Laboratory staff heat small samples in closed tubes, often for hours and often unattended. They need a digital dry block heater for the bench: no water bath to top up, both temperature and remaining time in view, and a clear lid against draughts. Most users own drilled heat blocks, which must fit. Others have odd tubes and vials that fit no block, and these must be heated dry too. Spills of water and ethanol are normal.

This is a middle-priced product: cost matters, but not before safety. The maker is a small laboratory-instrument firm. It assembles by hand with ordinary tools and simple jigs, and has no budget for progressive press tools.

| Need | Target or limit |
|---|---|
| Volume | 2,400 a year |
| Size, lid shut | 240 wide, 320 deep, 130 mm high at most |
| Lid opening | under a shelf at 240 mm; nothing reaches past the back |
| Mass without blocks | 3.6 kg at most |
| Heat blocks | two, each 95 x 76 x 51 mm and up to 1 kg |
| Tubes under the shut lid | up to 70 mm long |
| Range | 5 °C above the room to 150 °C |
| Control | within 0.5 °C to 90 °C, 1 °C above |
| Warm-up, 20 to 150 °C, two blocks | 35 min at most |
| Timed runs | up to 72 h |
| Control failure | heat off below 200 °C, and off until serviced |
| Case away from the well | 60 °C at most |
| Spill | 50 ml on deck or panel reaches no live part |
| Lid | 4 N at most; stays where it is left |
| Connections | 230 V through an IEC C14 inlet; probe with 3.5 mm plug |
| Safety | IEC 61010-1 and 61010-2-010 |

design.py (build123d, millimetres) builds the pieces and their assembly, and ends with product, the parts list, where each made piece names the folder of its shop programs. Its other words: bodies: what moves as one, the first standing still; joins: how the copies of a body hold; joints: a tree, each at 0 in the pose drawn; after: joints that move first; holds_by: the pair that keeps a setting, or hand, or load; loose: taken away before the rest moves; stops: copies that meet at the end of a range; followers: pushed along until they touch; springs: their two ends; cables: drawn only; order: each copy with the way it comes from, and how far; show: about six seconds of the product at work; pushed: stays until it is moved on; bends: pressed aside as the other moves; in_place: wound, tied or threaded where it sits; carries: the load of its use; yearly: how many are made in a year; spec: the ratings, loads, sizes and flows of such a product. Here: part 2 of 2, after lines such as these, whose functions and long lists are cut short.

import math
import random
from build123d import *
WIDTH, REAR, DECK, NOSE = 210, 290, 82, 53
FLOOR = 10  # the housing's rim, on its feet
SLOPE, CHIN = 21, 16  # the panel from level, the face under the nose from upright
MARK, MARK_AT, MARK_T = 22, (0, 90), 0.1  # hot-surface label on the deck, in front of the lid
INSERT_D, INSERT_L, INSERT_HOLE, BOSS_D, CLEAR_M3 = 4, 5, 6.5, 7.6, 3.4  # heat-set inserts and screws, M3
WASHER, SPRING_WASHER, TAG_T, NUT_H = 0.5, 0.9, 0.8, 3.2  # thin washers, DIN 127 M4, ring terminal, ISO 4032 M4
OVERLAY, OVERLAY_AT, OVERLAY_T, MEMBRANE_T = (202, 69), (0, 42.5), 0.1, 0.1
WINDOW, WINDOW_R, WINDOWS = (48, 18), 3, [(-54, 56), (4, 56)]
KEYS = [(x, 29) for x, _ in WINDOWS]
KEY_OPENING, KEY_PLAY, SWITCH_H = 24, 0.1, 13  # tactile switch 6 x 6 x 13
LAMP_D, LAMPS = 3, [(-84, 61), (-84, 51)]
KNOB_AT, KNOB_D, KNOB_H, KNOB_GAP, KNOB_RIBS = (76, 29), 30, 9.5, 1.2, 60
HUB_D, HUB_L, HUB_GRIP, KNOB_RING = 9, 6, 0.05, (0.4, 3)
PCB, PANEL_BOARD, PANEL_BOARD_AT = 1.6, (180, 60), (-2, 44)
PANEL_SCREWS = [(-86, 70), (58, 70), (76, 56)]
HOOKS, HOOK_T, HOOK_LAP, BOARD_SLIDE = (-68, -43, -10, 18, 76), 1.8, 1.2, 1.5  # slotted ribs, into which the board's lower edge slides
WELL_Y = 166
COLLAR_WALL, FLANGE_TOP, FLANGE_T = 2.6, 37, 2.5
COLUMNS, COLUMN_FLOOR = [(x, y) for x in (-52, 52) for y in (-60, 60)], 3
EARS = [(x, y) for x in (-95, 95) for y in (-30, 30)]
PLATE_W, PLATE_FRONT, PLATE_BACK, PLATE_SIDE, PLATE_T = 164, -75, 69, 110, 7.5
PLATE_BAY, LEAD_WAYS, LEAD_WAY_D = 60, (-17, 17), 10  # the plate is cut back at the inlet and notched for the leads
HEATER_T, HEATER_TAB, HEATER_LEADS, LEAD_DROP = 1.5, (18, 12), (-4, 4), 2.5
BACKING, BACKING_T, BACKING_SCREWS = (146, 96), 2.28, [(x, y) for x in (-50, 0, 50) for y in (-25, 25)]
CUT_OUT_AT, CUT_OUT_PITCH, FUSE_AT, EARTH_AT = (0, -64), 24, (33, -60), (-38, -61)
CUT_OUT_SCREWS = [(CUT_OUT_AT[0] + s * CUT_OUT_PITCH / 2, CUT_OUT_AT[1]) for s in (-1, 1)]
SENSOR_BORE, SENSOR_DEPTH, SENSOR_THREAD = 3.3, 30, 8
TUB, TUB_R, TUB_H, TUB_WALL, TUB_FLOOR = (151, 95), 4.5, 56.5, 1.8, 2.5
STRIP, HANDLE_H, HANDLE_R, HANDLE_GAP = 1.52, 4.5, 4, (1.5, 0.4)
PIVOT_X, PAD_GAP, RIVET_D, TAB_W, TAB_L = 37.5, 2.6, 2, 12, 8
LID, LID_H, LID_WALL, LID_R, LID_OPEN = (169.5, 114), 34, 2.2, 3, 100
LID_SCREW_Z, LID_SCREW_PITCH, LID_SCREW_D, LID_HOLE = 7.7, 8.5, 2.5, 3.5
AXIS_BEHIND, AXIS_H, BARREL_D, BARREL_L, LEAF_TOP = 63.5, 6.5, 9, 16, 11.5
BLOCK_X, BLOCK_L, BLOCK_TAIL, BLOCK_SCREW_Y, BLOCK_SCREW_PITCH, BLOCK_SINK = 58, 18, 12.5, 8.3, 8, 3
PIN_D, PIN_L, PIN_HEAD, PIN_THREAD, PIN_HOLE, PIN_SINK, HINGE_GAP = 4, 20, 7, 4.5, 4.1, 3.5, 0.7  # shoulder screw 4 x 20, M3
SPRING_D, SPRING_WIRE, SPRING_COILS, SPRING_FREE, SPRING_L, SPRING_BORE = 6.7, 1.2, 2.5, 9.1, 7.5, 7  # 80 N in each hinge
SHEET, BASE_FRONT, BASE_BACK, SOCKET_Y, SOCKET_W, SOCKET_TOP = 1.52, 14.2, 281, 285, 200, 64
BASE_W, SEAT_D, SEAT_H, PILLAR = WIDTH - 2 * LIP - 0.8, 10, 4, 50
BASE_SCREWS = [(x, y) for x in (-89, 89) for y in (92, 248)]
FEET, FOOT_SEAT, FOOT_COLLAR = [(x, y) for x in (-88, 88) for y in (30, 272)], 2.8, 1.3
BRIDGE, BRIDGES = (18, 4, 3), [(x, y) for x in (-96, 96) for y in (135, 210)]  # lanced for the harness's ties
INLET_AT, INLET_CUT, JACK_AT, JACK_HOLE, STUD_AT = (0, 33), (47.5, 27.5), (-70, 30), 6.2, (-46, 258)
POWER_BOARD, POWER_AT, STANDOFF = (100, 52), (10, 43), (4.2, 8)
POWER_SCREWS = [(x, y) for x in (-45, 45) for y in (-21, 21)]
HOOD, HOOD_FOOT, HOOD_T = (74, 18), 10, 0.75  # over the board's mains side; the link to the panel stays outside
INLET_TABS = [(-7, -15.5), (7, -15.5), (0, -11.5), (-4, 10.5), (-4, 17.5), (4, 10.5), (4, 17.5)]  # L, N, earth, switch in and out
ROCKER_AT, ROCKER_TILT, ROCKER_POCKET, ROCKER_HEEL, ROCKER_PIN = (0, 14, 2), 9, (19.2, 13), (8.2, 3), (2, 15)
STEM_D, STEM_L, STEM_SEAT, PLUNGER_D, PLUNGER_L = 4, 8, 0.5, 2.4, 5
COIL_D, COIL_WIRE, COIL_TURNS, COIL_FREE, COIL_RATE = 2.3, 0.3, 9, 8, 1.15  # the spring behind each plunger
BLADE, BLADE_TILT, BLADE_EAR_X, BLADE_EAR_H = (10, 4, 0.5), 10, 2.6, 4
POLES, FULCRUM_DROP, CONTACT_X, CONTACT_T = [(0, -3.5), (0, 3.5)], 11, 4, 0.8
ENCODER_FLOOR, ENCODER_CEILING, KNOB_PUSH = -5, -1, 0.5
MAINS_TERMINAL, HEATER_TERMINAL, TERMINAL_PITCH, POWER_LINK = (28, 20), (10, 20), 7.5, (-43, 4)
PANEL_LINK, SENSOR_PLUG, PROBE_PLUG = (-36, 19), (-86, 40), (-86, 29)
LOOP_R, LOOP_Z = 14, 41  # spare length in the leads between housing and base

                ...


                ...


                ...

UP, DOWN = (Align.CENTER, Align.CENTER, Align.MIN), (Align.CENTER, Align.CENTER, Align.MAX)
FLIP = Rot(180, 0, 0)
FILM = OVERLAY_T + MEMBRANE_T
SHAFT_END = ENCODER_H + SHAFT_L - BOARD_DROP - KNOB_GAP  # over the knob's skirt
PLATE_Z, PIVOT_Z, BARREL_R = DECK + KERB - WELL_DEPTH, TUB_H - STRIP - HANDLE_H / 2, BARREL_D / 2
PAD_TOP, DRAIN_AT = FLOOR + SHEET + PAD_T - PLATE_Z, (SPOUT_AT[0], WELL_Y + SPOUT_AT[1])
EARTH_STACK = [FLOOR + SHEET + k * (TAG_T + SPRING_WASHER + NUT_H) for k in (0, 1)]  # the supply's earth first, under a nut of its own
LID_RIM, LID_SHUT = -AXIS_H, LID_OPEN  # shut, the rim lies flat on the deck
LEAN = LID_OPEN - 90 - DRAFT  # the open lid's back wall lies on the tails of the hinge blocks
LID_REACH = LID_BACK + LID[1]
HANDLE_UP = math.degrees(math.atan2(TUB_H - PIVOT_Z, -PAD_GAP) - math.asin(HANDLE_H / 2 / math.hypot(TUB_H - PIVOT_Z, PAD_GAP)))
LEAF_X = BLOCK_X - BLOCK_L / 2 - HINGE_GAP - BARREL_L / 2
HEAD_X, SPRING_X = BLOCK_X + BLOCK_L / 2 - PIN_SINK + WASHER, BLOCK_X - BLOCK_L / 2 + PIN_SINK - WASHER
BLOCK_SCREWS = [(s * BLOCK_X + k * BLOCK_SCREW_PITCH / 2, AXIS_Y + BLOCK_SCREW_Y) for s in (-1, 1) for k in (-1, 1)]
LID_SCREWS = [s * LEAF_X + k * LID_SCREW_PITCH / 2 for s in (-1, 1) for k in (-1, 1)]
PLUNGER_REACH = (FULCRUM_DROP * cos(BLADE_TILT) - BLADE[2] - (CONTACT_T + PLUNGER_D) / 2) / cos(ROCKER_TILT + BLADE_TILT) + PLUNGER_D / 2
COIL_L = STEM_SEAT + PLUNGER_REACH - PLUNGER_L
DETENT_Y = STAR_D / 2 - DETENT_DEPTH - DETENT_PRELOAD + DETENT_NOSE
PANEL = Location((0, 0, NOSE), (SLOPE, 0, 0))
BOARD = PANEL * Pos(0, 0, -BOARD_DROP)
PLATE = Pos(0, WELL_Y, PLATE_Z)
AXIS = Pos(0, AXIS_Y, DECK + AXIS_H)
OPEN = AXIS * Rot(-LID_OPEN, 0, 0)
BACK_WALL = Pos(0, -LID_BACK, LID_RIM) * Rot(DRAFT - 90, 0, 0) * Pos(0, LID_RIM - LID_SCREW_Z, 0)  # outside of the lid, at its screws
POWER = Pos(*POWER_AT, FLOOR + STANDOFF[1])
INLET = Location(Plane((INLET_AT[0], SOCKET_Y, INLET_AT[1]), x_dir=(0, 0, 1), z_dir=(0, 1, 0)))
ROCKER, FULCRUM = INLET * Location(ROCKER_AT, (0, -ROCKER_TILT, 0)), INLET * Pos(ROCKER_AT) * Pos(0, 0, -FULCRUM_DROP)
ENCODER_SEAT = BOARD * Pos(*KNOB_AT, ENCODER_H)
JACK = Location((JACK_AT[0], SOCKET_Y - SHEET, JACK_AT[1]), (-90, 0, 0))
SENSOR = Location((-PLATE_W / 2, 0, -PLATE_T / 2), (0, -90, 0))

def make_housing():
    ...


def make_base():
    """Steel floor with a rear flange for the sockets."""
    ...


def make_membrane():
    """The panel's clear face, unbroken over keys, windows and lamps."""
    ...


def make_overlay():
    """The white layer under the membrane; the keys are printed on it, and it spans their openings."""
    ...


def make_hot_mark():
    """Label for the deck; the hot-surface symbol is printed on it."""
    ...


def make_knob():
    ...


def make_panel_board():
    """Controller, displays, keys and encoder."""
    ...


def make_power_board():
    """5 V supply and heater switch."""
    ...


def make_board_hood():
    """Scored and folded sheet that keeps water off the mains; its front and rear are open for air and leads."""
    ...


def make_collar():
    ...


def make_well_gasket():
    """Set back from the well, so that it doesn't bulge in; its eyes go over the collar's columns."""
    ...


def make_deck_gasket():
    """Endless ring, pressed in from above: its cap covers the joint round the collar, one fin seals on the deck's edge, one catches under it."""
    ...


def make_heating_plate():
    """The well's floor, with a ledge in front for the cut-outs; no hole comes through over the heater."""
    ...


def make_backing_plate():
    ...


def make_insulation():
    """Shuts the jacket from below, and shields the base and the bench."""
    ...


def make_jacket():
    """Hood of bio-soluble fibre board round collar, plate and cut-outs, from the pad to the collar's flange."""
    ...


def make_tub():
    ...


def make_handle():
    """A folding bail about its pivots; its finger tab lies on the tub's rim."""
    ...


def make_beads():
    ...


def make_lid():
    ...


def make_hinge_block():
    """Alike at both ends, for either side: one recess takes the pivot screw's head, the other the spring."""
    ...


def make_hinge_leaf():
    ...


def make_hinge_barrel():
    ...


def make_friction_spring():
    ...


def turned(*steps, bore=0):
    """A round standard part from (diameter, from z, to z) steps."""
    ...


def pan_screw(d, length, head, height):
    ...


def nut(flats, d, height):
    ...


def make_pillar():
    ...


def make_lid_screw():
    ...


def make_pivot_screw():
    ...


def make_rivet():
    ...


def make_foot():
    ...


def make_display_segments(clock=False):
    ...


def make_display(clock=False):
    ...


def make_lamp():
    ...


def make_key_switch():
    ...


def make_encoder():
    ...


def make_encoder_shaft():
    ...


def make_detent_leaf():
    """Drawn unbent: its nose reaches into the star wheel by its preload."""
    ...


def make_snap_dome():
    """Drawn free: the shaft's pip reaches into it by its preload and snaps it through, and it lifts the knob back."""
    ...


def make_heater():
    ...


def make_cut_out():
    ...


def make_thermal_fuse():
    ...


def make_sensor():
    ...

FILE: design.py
def make_earth_tag():
    with BuildPart() as tag:
        with BuildSketch():
            Circle(4)
            Rectangle(4, 10, align=(Align.CENTER, Align.MAX))
            Circle(2.15, mode=Mode.SUBTRACT)
        extrude(amount=TAG_T)
        with Locations((0, -11, 2.1)):
            Cylinder(2, 8, rotation=(90, 0, 0))
    return tag.part


def make_cable_tie():
    with BuildPart() as tie:
        with BuildSketch(Plane.XZ):
            RectangleRounded(7, 6, 1.4)
            RectangleRounded(5, 4, 0.4, mode=Mode.SUBTRACT)
        extrude(amount=1.25, both=True)
        with Locations((0, 0, 2)):
            Box(4, 4.5, 4, align=UP)
    return tie.part


def switch_room():
    """Its ledges stop the rocker."""
    with BuildPart() as room:
        with Locations((0, 0, -ROCKER_HEEL[0] * sin(ROCKER_TILT) - ROCKER_HEEL[1] * cos(ROCKER_TILT))):
            Box(*ROCKER_POCKET, FULCRUM_DROP, align=UP)
        Box(BLADE[0] + 3, ROCKER_POCKET[1], FULCRUM_DROP + 2, align=DOWN)
        Cylinder(ROCKER_PIN[0] / 2 + 0.03, ROCKER_PIN[1] + 0.4, rotation=(90, 0, 0))
        with BuildSketch(*[Plane.XZ.offset(y) for _, y in POLES]):
            with Locations(*[(x, -FULCRUM_DROP - abs(x) * tan(BLADE_TILT) - 1) for x in (-CONTACT_X, 0, CONTACT_X)]):
                SlotCenterToCenter(2, CONTACT_T, rotation=90)
        extrude(amount=(BLADE[1] + CONTACT_T) / 2, both=True, mode=Mode.SUBTRACT)
        with Locations(*[(*pole, -FULCRUM_DROP) for pole in POLES]), GridLocations(0, BLADE[1], 1, 2):
            Box(CONTACT_T, CONTACT_T, 1.5, align=UP, mode=Mode.SUBTRACT)
    return room.part


def make_inlet():
    with BuildPart() as inlet:
        with BuildSketch():
            RectangleRounded(31, 51.5, 2)
        extrude(amount=3)
        Box(INLET_CUT[1] - 0.4, INLET_CUT[0] - 0.4, 24, align=DOWN)
        with BuildSketch(Plane.XY.offset(3)):
            with Locations((0, -13.5)):
                Polygon((-12.3, -8.3), (12.3, -8.3), (12.3, 3.3), (7.3, 8.3), (-7.3, 8.3), (-12.3, 3.3), align=None)
        extrude(amount=-16.5, mode=Mode.SUBTRACT)
        with Locations(*[(x, y, -14) for x, y in INLET_TABS[:3]]):  # C14 pins
            Box(2, 4, 15.5, align=UP)
        with Locations(*[(x, y, -24) for x, y in INLET_TABS]):
            Box(0.8, 4.8, 8, align=DOWN)
        add(Pos(ROCKER_AT) * switch_room(), mode=Mode.SUBTRACT)
        with BuildSketch(Plane.XY.offset(3)):  # fuse drawer
            Rectangle(24, 8)
            Rectangle(23, 7, mode=Mode.SUBTRACT)
        extrude(amount=-1.5, mode=Mode.SUBTRACT)
        with BuildSketch(Plane.XZ):  # snaps behind the panel
            edge = INLET_CUT[1] / 2
            Polygon((edge - 0.5, -SHEET - 0.05), (edge - 0.5, -SHEET - 7), (edge + 0.7, -SHEET - 0.05), align=None)
            mirror(about=Plane.YZ)
        extrude(amount=4, both=True)
    return inlet.part


def make_rocker():
    heel, drop = ROCKER_HEEL
    with BuildPart() as rocker:
        with BuildSketch(Plane.XZ):
            Polygon((-8.8, 3.2), (-heel, -drop), (heel, -drop), (8.8, 3.2), (0, 1.8), align=None)
        extrude(amount=6.3, both=True)
        Cylinder(ROCKER_PIN[0] / 2, ROCKER_PIN[1], rotation=(90, 0, 0))
        with Locations(*[(*pole, -STEM_L) for pole in POLES]):  # hollow stems for springs and plungers
            Cylinder(STEM_D / 2, STEM_L, align=UP)
            Cylinder(PLUNGER_D / 2 + 0.05, STEM_L + STEM_SEAT, align=UP, mode=Mode.SUBTRACT)
    return rocker.part


def make_rocker_plunger():
    with BuildPart() as plunger:
        with Locations((0, 0, PLUNGER_D / 2)):
            Sphere(PLUNGER_D / 2)
            Cylinder(PLUNGER_D / 2, PLUNGER_L - PLUNGER_D / 2, align=UP)
    return plunger.part


def make_contact_blade():
    """A see-saw that the plunger tips; should it stick, the stem forces it over by an ear."""
    with BuildPart() as blade:
        with Locations((0, 0, CONTACT_T / 2)):
            Box(*BLADE, align=UP)
            with GridLocations(2 * BLADE_EAR_X + BLADE[2], 0, 2, 1):
                Box(BLADE[2], BLADE[1] / 2, BLADE_EAR_H, align=UP)
            with GridLocations(0, BLADE[1], 1, 2):  # notches for the fulcrum's prongs
                Box(CONTACT_T + 0.4, CONTACT_T + 0.2, BLADE[2], align=UP, mode=Mode.SUBTRACT)
    return blade.part


def make_probe_socket():
    with BuildPart() as socket:
        Box(9, 10.5, 10, align=DOWN)
        Cylinder(3, 4.5, align=UP)
        with Locations((0, 0, 4.5)):
            Hole(1.8, 14)
        with Locations((0, -4, -10), (0, 4, -10)):
            Box(1.2, 0.3, 3.5, align=DOWN)
    return socket.part


if __name__ == "__main__":
    m3x6, m3x8, m3x12, m4x8 = *(pan_screw(3, length, 5.6, 2.4) for length in (6, 8, 12)), pan_screw(4, 8, 8, 3.1)
    lid_screw, pivot_screw, rivet, pillar, tie = make_lid_screw(), make_pivot_screw(), make_rivet(), make_pillar(), make_cable_tie()
    insert, standoff = turned((INSERT_D, -INSERT_L, 0), bore=3), turned((STANDOFF[0], 0, STANDOFF[1]), bore=3)
    washer, spring_washer = turned((7, 0, WASHER), bore=3.2), turned((7.6, 0, SPRING_WASHER), bore=4.6)
    spring, thrust_washer, key_button = make_friction_spring(), turned((PIN_HEAD, 0, WASHER), bore=PIN_HOLE), turned((3.5, 2.7, SWITCH_H))
    handle, leaf, barrel, foot, tag = make_handle(), make_hinge_leaf(), make_hinge_barrel(), make_foot(), make_earth_tag()
    block, lamp, key_switch = make_hinge_block(), make_lamp(), make_key_switch()
    plunger, blade, coil = make_rocker_plunger(), make_contact_blade(), turned((COIL_D, 0, COIL_L), bore=COIL_D - 2 * COIL_WIRE)
    under, seat, pivots = -PLATE_T - HEATER_T, FLOOR + SEAT_H, [AXIS * Rot(0, s * 90, 0) for s in (-1, 1)]
    assembly = Compound(children=[
        Location() * make_housing(),  # Housing-1
        Pos(0, 0, FLOOR) * make_base(),  # Base-1
        PANEL * Pos(0, 0, -MEMBRANE_T) * make_membrane(),  # Membrane-1
        PANEL * Pos(0, 0, -FILM) * make_overlay(),  # Overlay-1
        Pos(*MARK_AT, DECK) * make_hot_mark(),  # Hot mark-1
        PANEL * Pos(*KNOB_AT, KNOB_GAP) * make_knob(),  # Knob-1
        PANEL * Pos(*KNOB_AT, KNOB_GAP + SHAFT_END - HUB_L) * turned((HUB_D + 2 * KNOB_RING[0], 0, KNOB_RING[1]), bore=HUB_D),  # Knob ring-1
        BOARD * Pos(0, 0, -PCB) * make_panel_board(),  # Panel board-1
        BOARD * Pos(WINDOWS[0]) * make_display(),  # Display-1
        BOARD * Pos(WINDOWS[0]) * make_display_segments(),  # Display LED segments-1
        BOARD * Pos(WINDOWS[1]) * make_display(clock=True),  # Timer display-1
        BOARD * Pos(WINDOWS[1]) * make_display_segments(clock=True),  # Timer display LED segments-1
        *[BOARD * Pos(at) * lamp for at in LAMPS],  # Status lamp
        *[BOARD * Pos(at) * key_switch for at in KEYS],  # Key switch
        *[BOARD * Pos(at) * key_button for at in KEYS],  # Key button
        ENCODER_SEAT * make_encoder(),  # Encoder-1
        ENCODER_SEAT * make_encoder_shaft(),  # Encoder shaft-1
        ENCODER_SEAT * Pos(0, DETENT_Y, ENCODER_CEILING) * make_detent_leaf(),  # Detent leaf-1
        ENCODER_SEAT * Pos(0, 0, ENCODER_FLOOR) * make_snap_dome(),  # Snap dome-1
        *[BOARD * Pos(at) * FLIP * insert for at in PANEL_SCREWS],  # Panel insert
        *[BOARD * Pos(*at, -PCB) * FLIP * m3x6 for at in PANEL_SCREWS],  # Panel screw
        PLATE * make_collar(),  # Collar-1
        PLATE * make_well_gasket(),  # Well gasket-1
        Pos(0, WELL_Y, DECK) * make_deck_gasket(),  # Deck gasket-1
        PLATE * make_heating_plate(),  # Heating plate-1
        PLATE * Pos(0, 0, under) * make_heater(),  # Heater-1
        PLATE * Pos(0, 0, under - BACKING_T) * make_backing_plate(),  # Backing plate-1
        *[PLATE * Pos(*at, under - BACKING_T) * FLIP * washer for at in BACKING_SCREWS],  # Backing washer
        *[PLATE * Pos(*at, under - BACKING_T - WASHER) * FLIP * m3x8 for at in BACKING_SCREWS],  # Backing screw
        PLATE * make_jacket(),  # Insulation jacket-1
        Pos(0, WELL_Y, FLOOR + SHEET) * make_insulation(),  # Insulation-1
        PLATE * Pos(CUT_OUT_AT) * make_cut_out(),  # Cut-out-1
        PLATE * Pos(FUSE_AT) * make_thermal_fuse(),  # Thermal fuse-1
        PLATE * SENSOR * make_sensor(),  # Sensor-1
        *[PLATE * Pos(*at, 0.9) * m3x6 for at in CUT_OUT_SCREWS],  # Cut-out screw
        PLATE * Pos(*FUSE_AT, 0.8) * m3x6,  # Fuse screw-1
        PLATE * Pos(EARTH_AT) * Rot(0, 0, 80) * tag,  # Earth tag-1
        PLATE * Pos(*EARTH_AT, TAG_T) * spring_washer,  # Earth washer-1
        PLATE * Pos(*EARTH_AT, TAG_T + SPRING_WASHER) * m4x8,  # Earth screw-1
        *[PLATE * Pos(*at, COLUMN_FLOOR) * m3x8 for at in COLUMNS],  # Plate screw
        *[PLATE * Pos(*at, FLANGE_TOP) * FLIP * insert for at in EARS],  # Collar insert
        *[PLATE * Pos(*at, FLANGE_TOP - FLANGE_T) * FLIP * m3x8 for at in EARS],  # Collar screw
        PLATE * make_tub(),  # Tub-1
        PLATE * make_beads(),  # Beads-1
        *[PLATE * Rot(0, 0, a) * Pos(PIVOT_X, 0, PIVOT_Z) * handle for a in (180, 0)],  # Handle
        *[PLATE * Pos(x, s * TUB[1] / 2, PIVOT_Z) * Rot(-s * 90, 0, 0) * rivet for x in (-PIVOT_X, PIVOT_X) for s in (-1, 1)],  # Handle rivet
        OPEN * make_lid(),  # Lid-1
        *[OPEN * Pos(s * LEAF_X, 0) * leaf for s in (-1, 1)],  # Hinge leaf
        *[OPEN * Pos(s * (LEAF_X + BARREL_L / 2), 0) * Rot(0, s * 90, 0) * barrel for s in (-1, 1)],  # Hinge barrel
        *[OPEN * BACK_WALL * Pos(x, 0) * lid_screw for x in LID_SCREWS],  # Lid screw
        *[AXIS * Pos(s * BLOCK_X, 0) * block for s in (-1, 1)],  # Hinge block
        *[pivot * Pos(0, 0, HEAD_X) * pivot_screw for pivot in pivots],  # Pivot screw
        *[pivot * Pos(0, 0, x) * thrust_washer for x in (HEAD_X - WASHER, SPRING_X) for pivot in pivots],  # Thrust washer
        *[pivot * Pos(0, 0, SPRING_X - SPRING_L) * spring for pivot in pivots],  # Friction spring
        *[Pos(*at, DECK) * insert for at in BLOCK_SCREWS],  # Hinge insert
        *[Pos(*at, DECK + AXIS_H + BARREL_R - BLOCK_SINK) * m3x12 for at in BLOCK_SCREWS],  # Hinge screw
        POWER * make_power_board(),  # Power board-1
        POWER * Pos(0, 0, PCB) * make_board_hood(),  # Board hood-1
        *[POWER * Pos(*at, -STANDOFF[1]) * standoff for at in POWER_SCREWS],  # Standoff
        *[POWER * Pos(*at, PCB + HOOD_T) * m3x8 for at in POWER_SCREWS],  # Board screw
        INLET * make_inlet(),  # Mains inlet-1
        ROCKER * make_rocker(),  # Mains rocker-1
        *[ROCKER * Pos(*pole, STEM_SEAT - COIL_L) * coil for pole in POLES],  # Rocker spring
        *[ROCKER * Pos(*pole, -PLUNGER_REACH) * plunger for pole in POLES],  # Rocker plunger
        *[FULCRUM * Pos(pole) * Rot(0, BLADE_TILT, 0) * blade for pole in POLES],  # Contact blade
        JACK * make_probe_socket(),  # Probe socket-1
        JACK * Pos(0, 0, SHEET) * nut(8, 6, 1.8),  # Socket nut-1
        Pos(*STUD_AT, FLOOR) * turned((4, 0, 15)),  # Earth stud-1
        *[Pos(*STUD_AT, z) * Rot(0, 0, turn) * tag for z, turn in zip(EARTH_STACK, (60, -70))],  # Earth tag
        *[Pos(*STUD_AT, z + TAG_T) * spring_washer for z in EARTH_STACK],  # Earth washer
        *[Pos(*STUD_AT, z + TAG_T + SPRING_WASHER) * nut(7, 4, NUT_H) for z in EARTH_STACK],  # Earth nut
        *[Pos(*at, FLOOR + BRIDGE[2] + 2) * tie for at in BRIDGES],  # Cable tie
        *[Pos(*at, seat + SHEET + PILLAR) * FLIP * insert for at in BASE_SCREWS],  # Pillar insert
        *[Pos(*at, seat + SHEET) * pillar for at in BASE_SCREWS],  # Pillar
        *[Pos(*at, seat) * FLIP * m3x6 for at in BASE_SCREWS],  # Base screw
        *[Pos(at) * foot for at in FEET],  # Foot
        *[Pos(*at, FLOOR - FOOT_SEAT) * FLIP * m3x6 for at in FEET],  # Foot screw
    ])


def at(place, x=0, y=0, z=0):
    return [round(v, 3) for v in (place * Pos(x, y, z)).position]


def copies(name, count):
    return [f"{name}-{k + 1}" for k in range(count)]


def put(names, way, travel=30):
    return {"put": [names] if isinstance(names, str) else names, "from": way, "travel": travel}


def wire(colour, *points, d=2):
    ways = [(Vector(b) - Vector(a)).normalized() for a, b in zip([points[0], *points], [*points[1:], points[-1]])]
    return {"d": d, "finish": colour + " silicone", "through": [["frame", list(p), [round(v, 3) for v in way]] for p, way in zip(points, ways)]}


def tab(k, behind=0):
    return at(INLET, *INLET_TABS[k], -31 - behind)


def terminal(place, side, off=0):
    return at(POWER, place[0] + side * TERMINAL_PITCH / 2, place[1] + off, PCB + 4)


def heater_lead(k, off=0):
    return at(PLATE, HEATER_LEADS[k], -BACKING[1] / 2 - HEATER_TAB[1] - off, -PLATE_T - HEATER_T - LEAD_DROP)


def lead_way(k, x):
    """Down through a notch of the plate, and out through the jacket's door."""
    return [at(PLATE, LEAD_WAYS[k] + x, PLATE_FRONT + y, z) for y, z in ((2, 1), (2, -PLATE_T), (-2, PAD_TOP + 3), (-10, PAD_TOP + 3))]


def tied(side, x):
    """Forward along one side of the base, through its two ties."""
    (_, front), (run, back) = BRIDGES[2:]
    return [(side * run + x, y, FLOOR + SHEET + BRIDGE[2] + 1.25) for y in (back + 12, back, front, front - 24)]


def service_loop(x, y):
    """Lets the base stand open at a right angle, on its front edge, while the leads are connected."""
    return [at(Pos(x, y, LOOP_Z), LOOP_R * sin(angle), 0, -LOOP_R * cos(angle)) for angle in range(0, 271, 45)]


def made(folder, material, finish, **more):
    return {"folder": folder, "material": material, "finish": finish, **more}


def bought(name, material, finish, grams, **more):
    return {"bought": name, "material": material, "finish": finish, "grams": grams, **more}


def thread(male, d, pitch, z0, z1):
    return [{"male": male, "d": d, "pitch": pitch, "from": [0, 0, z0], "to": [0, 0, z1]}]


ABOVE, BELOW, BEHIND, LEFT, RIGHT = [0, 0, 1], [0, 0, -1], [0, 1, 0], [-1, 0, 0], [1, 0, 0]
OUT, IN = [0, -sin(SLOPE), cos(SLOPE)], [0, sin(SLOPE), -cos(SLOPE)]
UNDER_LID, ALONG_LID = [0, -sin(LEAN), -cos(LEAN)], [0, cos(LEAN), -sin(LEAN)]
ENCODER, KEY = "rotary encoder 11 mm, 20 detents, 10 N mm, 20 pulses, shaft 15, push switch 5 N", "tactile switch 6 x 6 x 13, through-hole, 1.6 N"
MAINS = ("IEC appliance inlet with switch and fuse, C14, 10 A, snap-in, 1.5 mm, rocker 3 N, "
         f"on springs of wire {COIL_WIRE}, {COIL_TURNS} coils, {COIL_RATE} N/mm, free length {COIL_FREE}")
DIGITS = "LED display, 4 digits of 0.56 inch, red, common cathode, 0.3 W, in socket strips"
CLOCK = "LED clock display, 4 digits of 0.56 inch and colon, red, common cathode, 0.3 W, in socket strips"
JACK_SOCKET = "probe jack 3.5 mm, two poles, with M6 neck and nut"
FRICTION = [*copies("Friction spring", 2), *zip(copies("Thrust washer", 4), copies("Pivot screw", 2) + copies("Friction spring", 2))]
COILS, PLUNGERS, BLADES = copies("Rocker spring", 2), copies("Rocker plunger", 2), copies("Contact blade", 2)

product = {
    "name": "Digital dry block heater",
    "yearly": 2400,
    "pieces": {
        "Housing": made("housing", "PC V0", "#a9adb0 plastic"),
        "Base": made("base", "galvanised steel DX51D", "zinc steel"),
        "Membrane": made("membrane", "PET", "clear", flexible=True),
        "Overlay": made("overlay", "PET", "#f1f2f2 plastic", flexible=True),
        "Hot mark": made("hot_mark", "PET", "#f5c518 plastic", flexible=True),
        "Knob": made("knob", "ABS", "#96a1ac plastic"),
        "Panel board": made("panel_board", "FR4", "green"),
        "Power board": made("power_board", "FR4", "green"),
        "Board hood": made("board_hood", "PC V0", "white plastic"),
        "Collar": made("collar", "PPS-GF40", "#77797b plastic"),
        "Well gasket": made("well_gasket", "silicone", "grey rubber"),
        "Deck gasket": made("deck_gasket", "silicone", "#a9adb0 rubber"),
        "Heating plate": made("heating_plate", "aluminium 6061-T6", "aluminium"),
        "Insulation": made("insulation", "ceramic fibre board", "white felt"),
        "Insulation jacket": made("jacket", "ceramic fibre board", "white felt"),
        "Backing plate": made("backing_plate", "aluminium 5052-H32", "aluminium"),
        "Tub": made("tub", "aluminium A380", "aluminium"),
        "Handle": made("handle", "stainless steel 304", "stainless steel"),
        "Lid": made("lid", "PC", "clear"),
        "Hinge leaf": made("hinge_leaf", "stainless steel 304", "stainless steel"),
        "Hinge barrel": made("hinge_barrel", "stainless steel 304", "stainless steel"),
        "Hinge block": made("hinge_block", "zinc", "chrome"),
        "Friction spring": made("friction_spring", "spring steel", "zinc steel"),
        "Beads": bought("aluminium bath beads 6 mm, loose fill", "aluminium", "aluminium", 350),
        "Heater": bought("mica heater pad 146 x 96, six holes, 230 V 200 W, with two leads", "mica", "grey", 50),  # wound to order, 265 ohm
        "Cut-out": bought("ceramic bimetal disc thermostat, 170 C, opens when hot, manual reset, 10 A", "steatite ceramic", "white ceramic", 8),
        "Thermal fuse": bought("thermal fuse 192 C, 10 A, sleeved, in a screw clip", "steel", "zinc steel", 3),
        "Sensor": bought("PT1000 temperature sensor, screw-in, M4", "stainless steel 304", "stainless steel", 3, threads=thread(True, 4, 0.7, 0, 2 - SENSOR_THREAD)),
        "Display": bought(DIGITS, "PBT", "#3a0c10 plastic", 8),
        "Display LED segments": bought(DIGITS, "epoxy", "#ff3a30 plastic", 1),
        "Timer display": bought(CLOCK, "PBT", "#3a0c10 plastic", 8),
        "Timer display LED segments": bought(CLOCK, "epoxy", "#ff3a30 plastic", 1),
        "Status lamp": bought("LED 3 mm, smoked lens, on a 7.5 mm spacer", "epoxy", "#2b2b2e plastic", 0.2),
        "Key switch": bought(KEY, "pa6", "black plastic", 0.25),
        "Key button": bought(KEY, "pom", "grey plastic", 0.1),
        "Encoder": bought(ENCODER, "zinc steel", "zinc steel", 4.5),
        "Encoder shaft": bought(ENCODER, "aluminium", "aluminium", 1.05),
        "Detent leaf": bought(ENCODER, "stainless spring steel 301", "stainless steel", 0.04, flexible=True),
        "Snap dome": bought(ENCODER, "stainless spring steel 301", "stainless steel", 0.06, flexible=True),
        "Knob ring": bought("knob compression ring 9 x 3, spring clip", "spring steel", "blackened steel", 0.3),
        "Mains inlet": bought(MAINS, "pa6", "black plastic", 27),  # its drawer holds a 5 x 20 fuse, T2A, ahead of the live tab
        "Mains rocker": bought(MAINS, "pc", "red plastic", 1.5),
        "Rocker spring": bought(MAINS, "spring steel", "zinc steel", 0.04),
        "Rocker plunger": bought(MAINS, "pa6", "white plastic", 0.02),
        "Contact blade": bought(MAINS, "brass", "silver", 0.22),
        "Probe socket": bought(JACK_SOCKET, "pa6", "black plastic", 1.2, threads=thread(True, 6, 0.5, 0, 4.5)),
        "Socket nut": bought(JACK_SOCKET, "brass", "nickel", 0.4, threads=thread(False, 6, 0.5, 0, 1.8)),
        "Earth tag": bought("uninsulated crimp ring terminal M4, 0.5-1.5 mm2", "copper", "tinned", 0.8),
        "Cable tie": bought("cable tie 2.5 x 100, nylon, 80 N", "pa6", "white plastic", 0.1, flexible=True),
        "Foot": bought("screw-on rubber foot 15 x 10 for M3, with moulded-in washer", "rubber", "black rubber", 1.9),
        "Handle rivet": bought("shoulder rivet 2 x 4, flat head, stainless", "stainless steel 304", "stainless steel", 0.2, set=True),
        "Pivot screw": bought("slotted shoulder screw 4 x 20, M3, stainless, with thread lock", "stainless steel 303", "stainless steel", 2.7,
                              threads=thread(True, 3, 0.5, -PIN_L, -PIN_L - PIN_THREAD)),
        "Thrust washer": bought("bronze thrust washer 4.1 x 7 x 0.5", "phosphor bronze", "bronze", 0.11),
        "Backing washer": {"bought": "DIN137 M3"},
        "Lid screw": bought("button head screw M2.5 x 5 with captive spring and plain washers, stainless", "stainless steel 304", "stainless steel", 0.45,
                            threads=thread(True, LID_SCREW_D, 0.45, 0, -3.9)),
        "Pillar": bought("brass pillar M3, 50 long, with a stud of 6", "brass", "brass", 11,
                         threads=thread(False, 3, 0.5, 0, 6) + thread(True, 3, 0.5, PILLAR, PILLAR + 6)),
        "Standoff": {"bought": "STANDOFF M3x8"},
        "Earth stud": {"bought": "STUD M4x15"},
        "Earth washer": bought("spring lock washer M4, DIN 127 B, 4.1 x 7.6 x 0.9", "zinc steel", "zinc steel", 0.19),
        "Earth nut": {"bought": "ISO4032 M4"},
        **{name: {"bought": "INSERT M3x5"} for name in ("Collar insert", "Hinge insert", "Pillar insert", "Panel insert")},
        **{name: {"bought": "ISO7045 M3x6"} for name in ("Cut-out screw", "Fuse screw", "Foot screw", "Base screw", "Panel screw")},
        **{name: {"bought": "ISO7045 M3x8"} for name in ("Backing screw", "Plate screw", "Collar screw", "Board screw")},
        "Hinge screw": {"bought": "ISO7045 M3x12"},
        "Earth screw": {"bought": "ISO7045 M4x8"},
    },
    "bodies": {
        "frame": ["Housing-1"],
        "lid": ["Lid-1", *copies("Hinge leaf", 2), *copies("Hinge barrel", 2), *copies("Lid screw", 4), *copies("Pivot screw", 2), *copies("Friction spring", 2)],
        "tub": ["Tub-1", "Beads-1", *copies("Handle rivet", 4)],
        "left handle": ["Handle-1"],
        "right handle": ["Handle-2"],
        "knob": ["Knob-1", "Knob ring-1", "Encoder shaft-1"],
        "heat key": ["Key button-1"],
        "timer key": ["Key button-2"],
        "rocker": ["Mains rocker-1", *COILS],
        "plungers": PLUNGERS,  # the two poles move as one
        "contacts": BLADES,
    },

    "joins": [
        ["Overlay-1", "Housing-1", "glue"],
        ["Overlay-1", "Membrane-1", "glue"],
        ["Hot mark-1", "Housing-1", "glue"],
        ["Insulation-1", "Base-1", "glue"],
        ["Insulation jacket-1", "Insulation-1", "rests"],
        ["Deck gasket-1", "Housing-1", "press"],
        *[[name, "Base-1", "tie"] for name in copies("Cable tie", 4)],
        ["Knob-1", "Encoder shaft-1", "press"],
        ["Knob ring-1", "Knob-1", "clamp"],
        ["Beads-1", "Tub-1", "rests"],  # some thousands of loose beads
        ["Mains inlet-1", "Base-1", "snap"],
        *[[name, "Panel board-1", "solder"] for name in ("Display-1", "Timer display-1", *copies("Status lamp", 2), *copies("Key switch", 2), "Encoder-1")],
        # the knurled inserts are melted in
        *[[name, "Housing-1", "press"] for name in (*copies("Collar insert", 4), *copies("Hinge insert", 4), *copies("Pillar insert", 4), *copies("Panel insert", 3))],
        *[[name, "Base-1", "press"] for name in (*copies("Standoff", 4), "Earth stud-1")],
        *[[name, "Tub-1", "stake"] for name in copies("Handle rivet", 4)],
        *[[f"Hinge leaf-{k}", f"Hinge barrel-{k}", "weld"] for k in (1, 2)],
    ],
    "joints": [
        {"name": "lid", "type": "hinge", "on": "frame", "moves": "lid", "at": at(AXIS), "axis": RIGHT, "range": [0, LID_SHUT],
         "holds_by": ["Thrust washer-4", "Friction spring-2"]},  # all four thrust washers rub alike
        {"name": "tub", "type": "slide", "on": "frame", "moves": "tub", "at": at(PLATE), "axis": ABOVE, "range": [0, 180], "loose": True,
         "after": {"left handle": 90, "right handle": 90}},  # the handles lock nothing: they are raised to lift it by
        *[{"name": name, "type": "hinge", "on": "tub", "moves": name, "at": at(PLATE, s * PIVOT_X, 0, PIVOT_Z), "axis": [0, -s, 0],
           "range": [0, HANDLE_UP], "holds_by": "hand"} for name, s in (("left handle", -1), ("right handle", 1))],
        {"name": "knob", "type": "turn-slide", "on": "frame", "moves": "knob", "at": at(PANEL, *KNOB_AT), "axis": IN, "range": [0, KNOB_PUSH]},
        *[{"name": name, "type": "slide", "on": "frame", "moves": name, "at": at(PANEL, *key), "axis": IN, "range": [0, 0.25]}
          for name, key in zip(("heat key", "timer key"), KEYS)],
        {"name": "mains", "type": "hinge", "on": "frame", "moves": "rocker", "at": at(ROCKER), "axis": RIGHT, "range": [0, 2 * ROCKER_TILT]},
        {"name": "plungers", "type": "slide", "on": "rocker", "moves": "plungers", "at": at(ROCKER, *POLES[0], -STEM_L),
         "axis": [0, cos(ROCKER_TILT), -sin(ROCKER_TILT)], "range": [0, 0.5]},
        {"name": "contacts", "type": "hinge", "on": "frame", "moves": "contacts", "at": at(FULCRUM), "axis": LEFT, "range": [0, 2 * BLADE_TILT]},
    ],
    "followers": [
        {"joint": "contacts", "between": ["Contact blade-1", "Mains rocker-1"], "pushed": True},
        {"joint": "plungers", "between": ["Rocker plunger-1", "Contact blade-1"], "toward": -1},
    ],
    "bends": [["Detent leaf-1", "Encoder shaft-1"], ["Snap dome-1", "Encoder shaft-1"]],
    "stops": [
        {"joint": "lid", "at": 0, "between": ["Lid-1", "Hinge block-2"]},  # and the left one
        {"joint": "lid", "at": LID_SHUT, "between": ["Lid-1", "Housing-1"]},
        {"joint": "tub", "at": 0, "between": ["Tub-1", "Heating plate-1"]},
        *[{"joint": name, "at": end, "between": [f"Handle-{k + 1}", "Tub-1"]} for k, name in enumerate(("left handle", "right handle")) for end in (0, HANDLE_UP)],
        *[{"joint": "mains", "at": end, "between": ["Mains rocker-1", "Mains inlet-1"]} for end in (0, 2 * ROCKER_TILT)],
    ],
    "springs": [
        *[{"copy": f"Friction spring-{k + 1}", "from": ["lid", at(AXIS, s * (SPRING_X - SPRING_L))], "to": ["frame", at(AXIS, s * SPRING_X)]} for k, s in enumerate((-1, 1))],
        *[{"copy": f"Rocker spring-{k}", "from": ["rocker", at(ROCKER, *pole, STEM_SEAT)], "to": ["plungers", at(ROCKER, *pole, STEM_SEAT - COIL_L)]}
          for k, pole in enumerate(POLES, 1)],
    ],
    "cables": [  # earth wires are green and yellow; the last three have two or three cores; the insulated flag receptacles are left out
        wire("brown", tab(0), tab(0, 6), tab(3, 6), tab(3)),
        wire("blue", tab(1), tab(1, 6), tab(4, 6), tab(4)),
        *[wire(colour, tab(k), tab(k, 8), (36, 250, z), (72, 249 + s, 18), *tied(1, s), (85 + s, 97 - s, 18), (69 + s, 80 - s, 20), (54, 76 - s, z - 4),
               terminal(MAINS_TERMINAL, s, 9), terminal(MAINS_TERMINAL, s)) for colour, k, s, z in (("brown", 5, 1, 26), ("blue", 6, -1, 30))],
        wire("brown", at(PLATE, FUSE_AT[0] - 12, FUSE_AT[1] - 8, 3), at(PLATE, 17, -69, 4), *lead_way(1, -2), *service_loop(31, 77), (16, 76, 29),
             terminal(HEATER_TERMINAL, -1, 8), terminal(HEATER_TERMINAL, -1)),
        wire("brown", at(PLATE, FUSE_AT[0] + 12, FUSE_AT[1] - 8, 3), at(PLATE, 50, -70, 9), at(PLATE, 38, -68, 19), at(PLATE, 6, CUT_OUT_AT[1], 21)),
        wire("brown", at(PLATE, -6, CUT_OUT_AT[1], 21), at(PLATE, -14, -70, 17), *lead_way(0, 2)[:2], at(PLATE, -10, -72, -12), heater_lead(0, 6), heater_lead(0)),
        wire("blue", heater_lead(1), heater_lead(1, 5), at(PLATE, 17, -69, -13), *lead_way(1, 2)[2:], *service_loop(37, 80), (24, 76, 29),
             terminal(HEATER_TERMINAL, 1, 8), terminal(HEATER_TERMINAL, 1)),
        wire("green", tab(2), tab(2, 12), (-22, 242, 18), at(Location((*STUD_AT, EARTH_STACK[0]), 60), 0, -15, 2.1)),
        wire("green", at(Location((*STUD_AT, EARTH_STACK[1]), -70), 0, -15, 2.1), (-73, 247, 17), *tied(-1, 1.25), (-85, 97, 18), (-68, 80, 17),
             *service_loop(-44, 79), (-48, 73, 23), (-26, 75, 19), *lead_way(0, -2)[::-1], at(PLATE, -19, -67, 5), at(PLATE * Location((*EARTH_AT, 0), 80), 0, -15, 2.1)),
        wire("grey", at(POWER, *POWER_LINK, PCB + 3), at(POWER, *POWER_LINK, 17), (-60, 56, 30), (-70, 38, 24), (-54, 28, 24),
             at(BOARD, *PANEL_LINK, -16), at(BOARD, *PANEL_LINK, -PCB - 3), d=3),
        wire("white", at(PLATE * SENSOR, z=7), (-96, 157, 30), (-96, 88, 30), (-88, 66, 30), at(BOARD, *SENSOR_PLUG, -20), at(BOARD, *SENSOR_PLUG, -PCB - 3), d=2.5),
        wire("black", at(JACK, 0, 4, -13), (-74, 254, 20), *tied(-1, -1), (-97, 88, 20), *service_loop(-68, 68), (-82, 56, 24),
             at(BOARD, *PROBE_PLUG, -20), at(BOARD, *PROBE_PLUG, -PCB - 3), d=2.5),
    ],
    "order": [
        {"put": ["Housing-1"]},
        put(copies("Hinge insert", 4), ABOVE),
        put([*copies("Collar insert", 4), *copies("Pillar insert", 4)], BELOW, 80),
        put(copies("Panel insert", 3), IN, 90),
        {"group": "panel", "steps": [
            {"put": ["Panel board-1"]},
            put(["Display-1", "Display LED segments-1", "Timer display-1", "Timer display LED segments-1"], OUT),
            put([*copies("Key switch", 2), *copies("Key button", 2)], OUT),
            put(copies("Status lamp", 2), OUT),
            put(["Encoder-1", "Encoder shaft-1", "Detent leaf-1", "Snap dome-1"], OUT)]},
        {"put": ["@panel"], "path": [[0, BOARD_SLIDE * cos(SLOPE), BOARD_SLIDE * sin(SLOPE)], [90 * v for v in IN]]},
        put(copies("Panel screw", 3), IN, 90),
        {"group": "well", "steps": [
            {"put": ["Heating plate-1"]},
            put("Sensor-1", LEFT, 40),
            put(["Cut-out-1", "Thermal fuse-1", "Earth tag-1"], ABOVE), put("Earth washer-1", ABOVE),
            put([*copies("Cut-out screw", 2), "Fuse screw-1", "Earth screw-1"], ABOVE),
            put("Heater-1", BELOW), put("Backing plate-1", BELOW), put(copies("Backing washer", 6), BELOW), put(copies("Backing screw", 6), BELOW),
            put("Well gasket-1", ABOVE), put("Insulation jacket-1", ABOVE, 60), put("Collar-1", ABOVE, 60), put(copies("Plate screw", 4), ABOVE, 60)]},
        put("@well", BELOW, 90),
        put(copies("Collar screw", 4), BELOW, 80),
        put("Deck gasket-1", ABOVE),
        put(copies("Pillar", 4), BELOW, 80),
        {"group": "chassis", "steps": [
            {"put": ["Base-1"]},
            put([*copies("Standoff", 4), "Earth stud-1"], BELOW),
            put(copies("Foot", 4), BELOW), put(copies("Foot screw", 4), BELOW),
            *[put(name, ABOVE) for k in (2, 3) for name in (f"Earth tag-{k}", f"Earth washer-{k}", f"Earth nut-{k - 1}")],
            put("Insulation-1", ABOVE),
            put("Power board-1", ABOVE), put("Board hood-1", ABOVE), put(copies("Board screw", 4), ABOVE),
            put(["Mains inlet-1", "Mains rocker-1", *COILS, *PLUNGERS, *BLADES], BEHIND, 45),
            put("Probe socket-1", [0, -1, 0]), put("Socket nut-1", BEHIND),
            {"put": copies("Cable tie", 4), "in_place": "tied"}]},
        put("@chassis", BELOW, 70),  # the leads between the halves, all at the front, are connected first, with the base standing open
        put(copies("Base screw", 4), BELOW),
        put("Overlay-1", OUT), put("Membrane-1", OUT), put("Hot mark-1", ABOVE),
        {"group": "dial", "steps": [{"put": ["Knob-1"]}, put("Knob ring-1", IN)]},
        put("@dial", OUT),
        *[step for k, outer, inner in ((1, LEFT, RIGHT), (2, RIGHT, LEFT)) for step in (
            {"group": f"leaf {k}", "steps": [{"put": [f"Hinge leaf-{k}"]}, put(f"Hinge barrel-{k}", [0, sin(LID_OPEN), cos(LID_OPEN)])]},
            {"group": f"hinge {k}", "steps": [  # stacked on the screw, which is tightened home to 0.7 N m
                {"put": [f"Pivot screw-{k}"]},
                *[put(name, inner, 40) for name in (f"Thrust washer-{k}", f"Hinge block-{k}", f"Thrust washer-{k + 2}", f"Friction spring-{k}")],
                put(f"@leaf {k}", inner)]},
            put(f"@hinge {k}", ABOVE))],
        put(copies("Hinge screw", 4), ABOVE),
        {"put": ["Lid-1"], "path": [[22 * v for v in ALONG_LID], [0, 0, 40]]},
        {"put": copies("Lid screw", 4), "path": [[4.2 * v for v in UNDER_LID], [22 * v for v in ALONG_LID], [0, 50, 0]]},  # driven with the lid shut
        {"group": "bath", "steps": [
            {"put": ["Tub-1"]},
            put("Beads-1", ABOVE, 60),
            put(copies("Handle", 2), ABOVE),
            put(["Handle rivet-1", "Handle rivet-3"], [0, -1, 0]), put(["Handle rivet-2", "Handle rivet-4"], BEHIND)]},
        put("@bath", ABOVE, 70),
    ],
    "carries": [{"on": ["Heating plate-1"], "newtons": 25}],
    "show": [
        {"move": {"left handle": 90, "right handle": 90}, "seconds": 0.7},
        {"move": {"tub": 45}, "seconds": 0.7},
        {"move": {"tub": 0}, "seconds": 0.7},
        {"move": {"left handle": 0, "right handle": 0}, "seconds": 0.5},
        {"move": {"lid": LID_SHUT, "mains": 18}, "seconds": 1.2},
        {"light": True, "move": {"knob.turn": 180}, "seconds": 1.2},
        {"move": {"lid": 0}, "seconds": 1},
    ],
    "spec": {
        "size": [WIDTH, REAR, None], "grams": 3200, "volts": 230, "watts": 200, "hot": {"Heater-1": 180},
        "mates": [["Heating plate-1", "block bay"]], "wetted": ["Tub-1"], "meets": ["water", "ethanol"], "range_c": [20, 150],  # from 5 C over the room
        "acts": [
            {"act": "switch on", "joint": "mains", "from": 0, "to": 18, "grip": "Mains rocker-1", "at": at(INLET, 7, 14, 6), "hold": "Housing-1",
             "by": [*COILS, *zip(PLUNGERS, BLADES)], "curve": [[0, 3], [6.7, 2.4], [9, 1], [11.3, -0.3], [17.5, -0.8], [18, 2]], "source": "worked"},
            *[{"act": f"raise the {name}", "joint": name, "from": 0, "to": 90, "grip": f"Handle-{k + 1}", "at": at(PLATE, s * TUB[0] / 2, 0, TUB_H + STRIP),
               "hold": "Housing-1", "by": ["weight"], "curve": [[0, 0.08], [45, 0.06], [90, 0.01]], "source": "worked"}
              for k, (name, s) in enumerate((("left handle", -1), ("right handle", 1)))],
            {"act": "lift", "joint": "tub", "from": 0, "to": 60, "grip": "Handle-2", "at": at(PLATE, TUB[0] / 2, 0, TUB_H + STRIP), "hold": "Housing-1",
             "by": ["weight"], "curve": [[0, 0], [1, 5.8], [60, 5.8]], "source": "worked"},  # by both handles
            {"act": "tube into the beads", "mate": "tube 1.5", "hold": "Housing-1", "by": ["loose beads"], "curve": [[0, 0], [6, 1], [12, 3]], "source": "guessed"},
            {"act": "shut the lid", "joint": "lid", "from": 0, "to": LID_SHUT, "grip": "Lid-1", "at": at(OPEN, 0, -LID_REACH, LID_H / 2), "hold": "Housing-1",
             "by": FRICTION, "curve": [[0, 1.7], [50, 1.25], [LID_SHUT, 1]], "source": "worked"},
            {"act": "knob detent", "joint": "knob.turn", "from": 0, "to": 18, "grip": "Knob-1", "at": at(PANEL, KNOB_AT[0] + KNOB_D / 2, KNOB_AT[1], 6), "hold": "Housing-1",
             "by": [["Detent leaf-1", "Encoder shaft-1"]], "curve": [[0, 2], [4.5, 10], [9, 3.6], [13.5, -3.2], [18, 2]], "source": "worked"},
            {"act": "key press", "joint": "heat key", "from": 0, "to": 0.25, "grip": "Key button-1", "at": at(PANEL, *KEYS[0], -FILM), "hold": "Housing-1",
             "by": ["bought snap dome"], "curve": [[0, 0.4], [0.15, 2.6], [0.22, 2.1], [0.25, 3.6]], "source": "usual for a 1.6 N switch under film"},  # the finger presses the membrane over it
            {"act": "push the knob to start", "joint": "knob.slide", "from": 0, "to": 0.5, "grip": "Knob-1", "at": at(PANEL, *KNOB_AT, KNOB_GAP + KNOB_H), "hold": "Housing-1",
             "by": ["Snap dome-1", "bought push switch"], "curve": [[0, 3.1], [0.1, 5.9], [0.2, 5.1], [0.37, 2.7], [0.48, 4.8], [0.5, 6]], "source": "worked"},
            {"act": "open the lid", "joint": "lid", "from": LID_SHUT, "to": 0, "grip": "Lid-1", "at": at(OPEN, 0, -LID_REACH, LID_H / 2), "hold": "Housing-1",
             "by": FRICTION, "curve": [[LID_SHUT, 1.95], [50, 1.7], [0, 1.25]], "source": "worked"},
        ],
    },
}
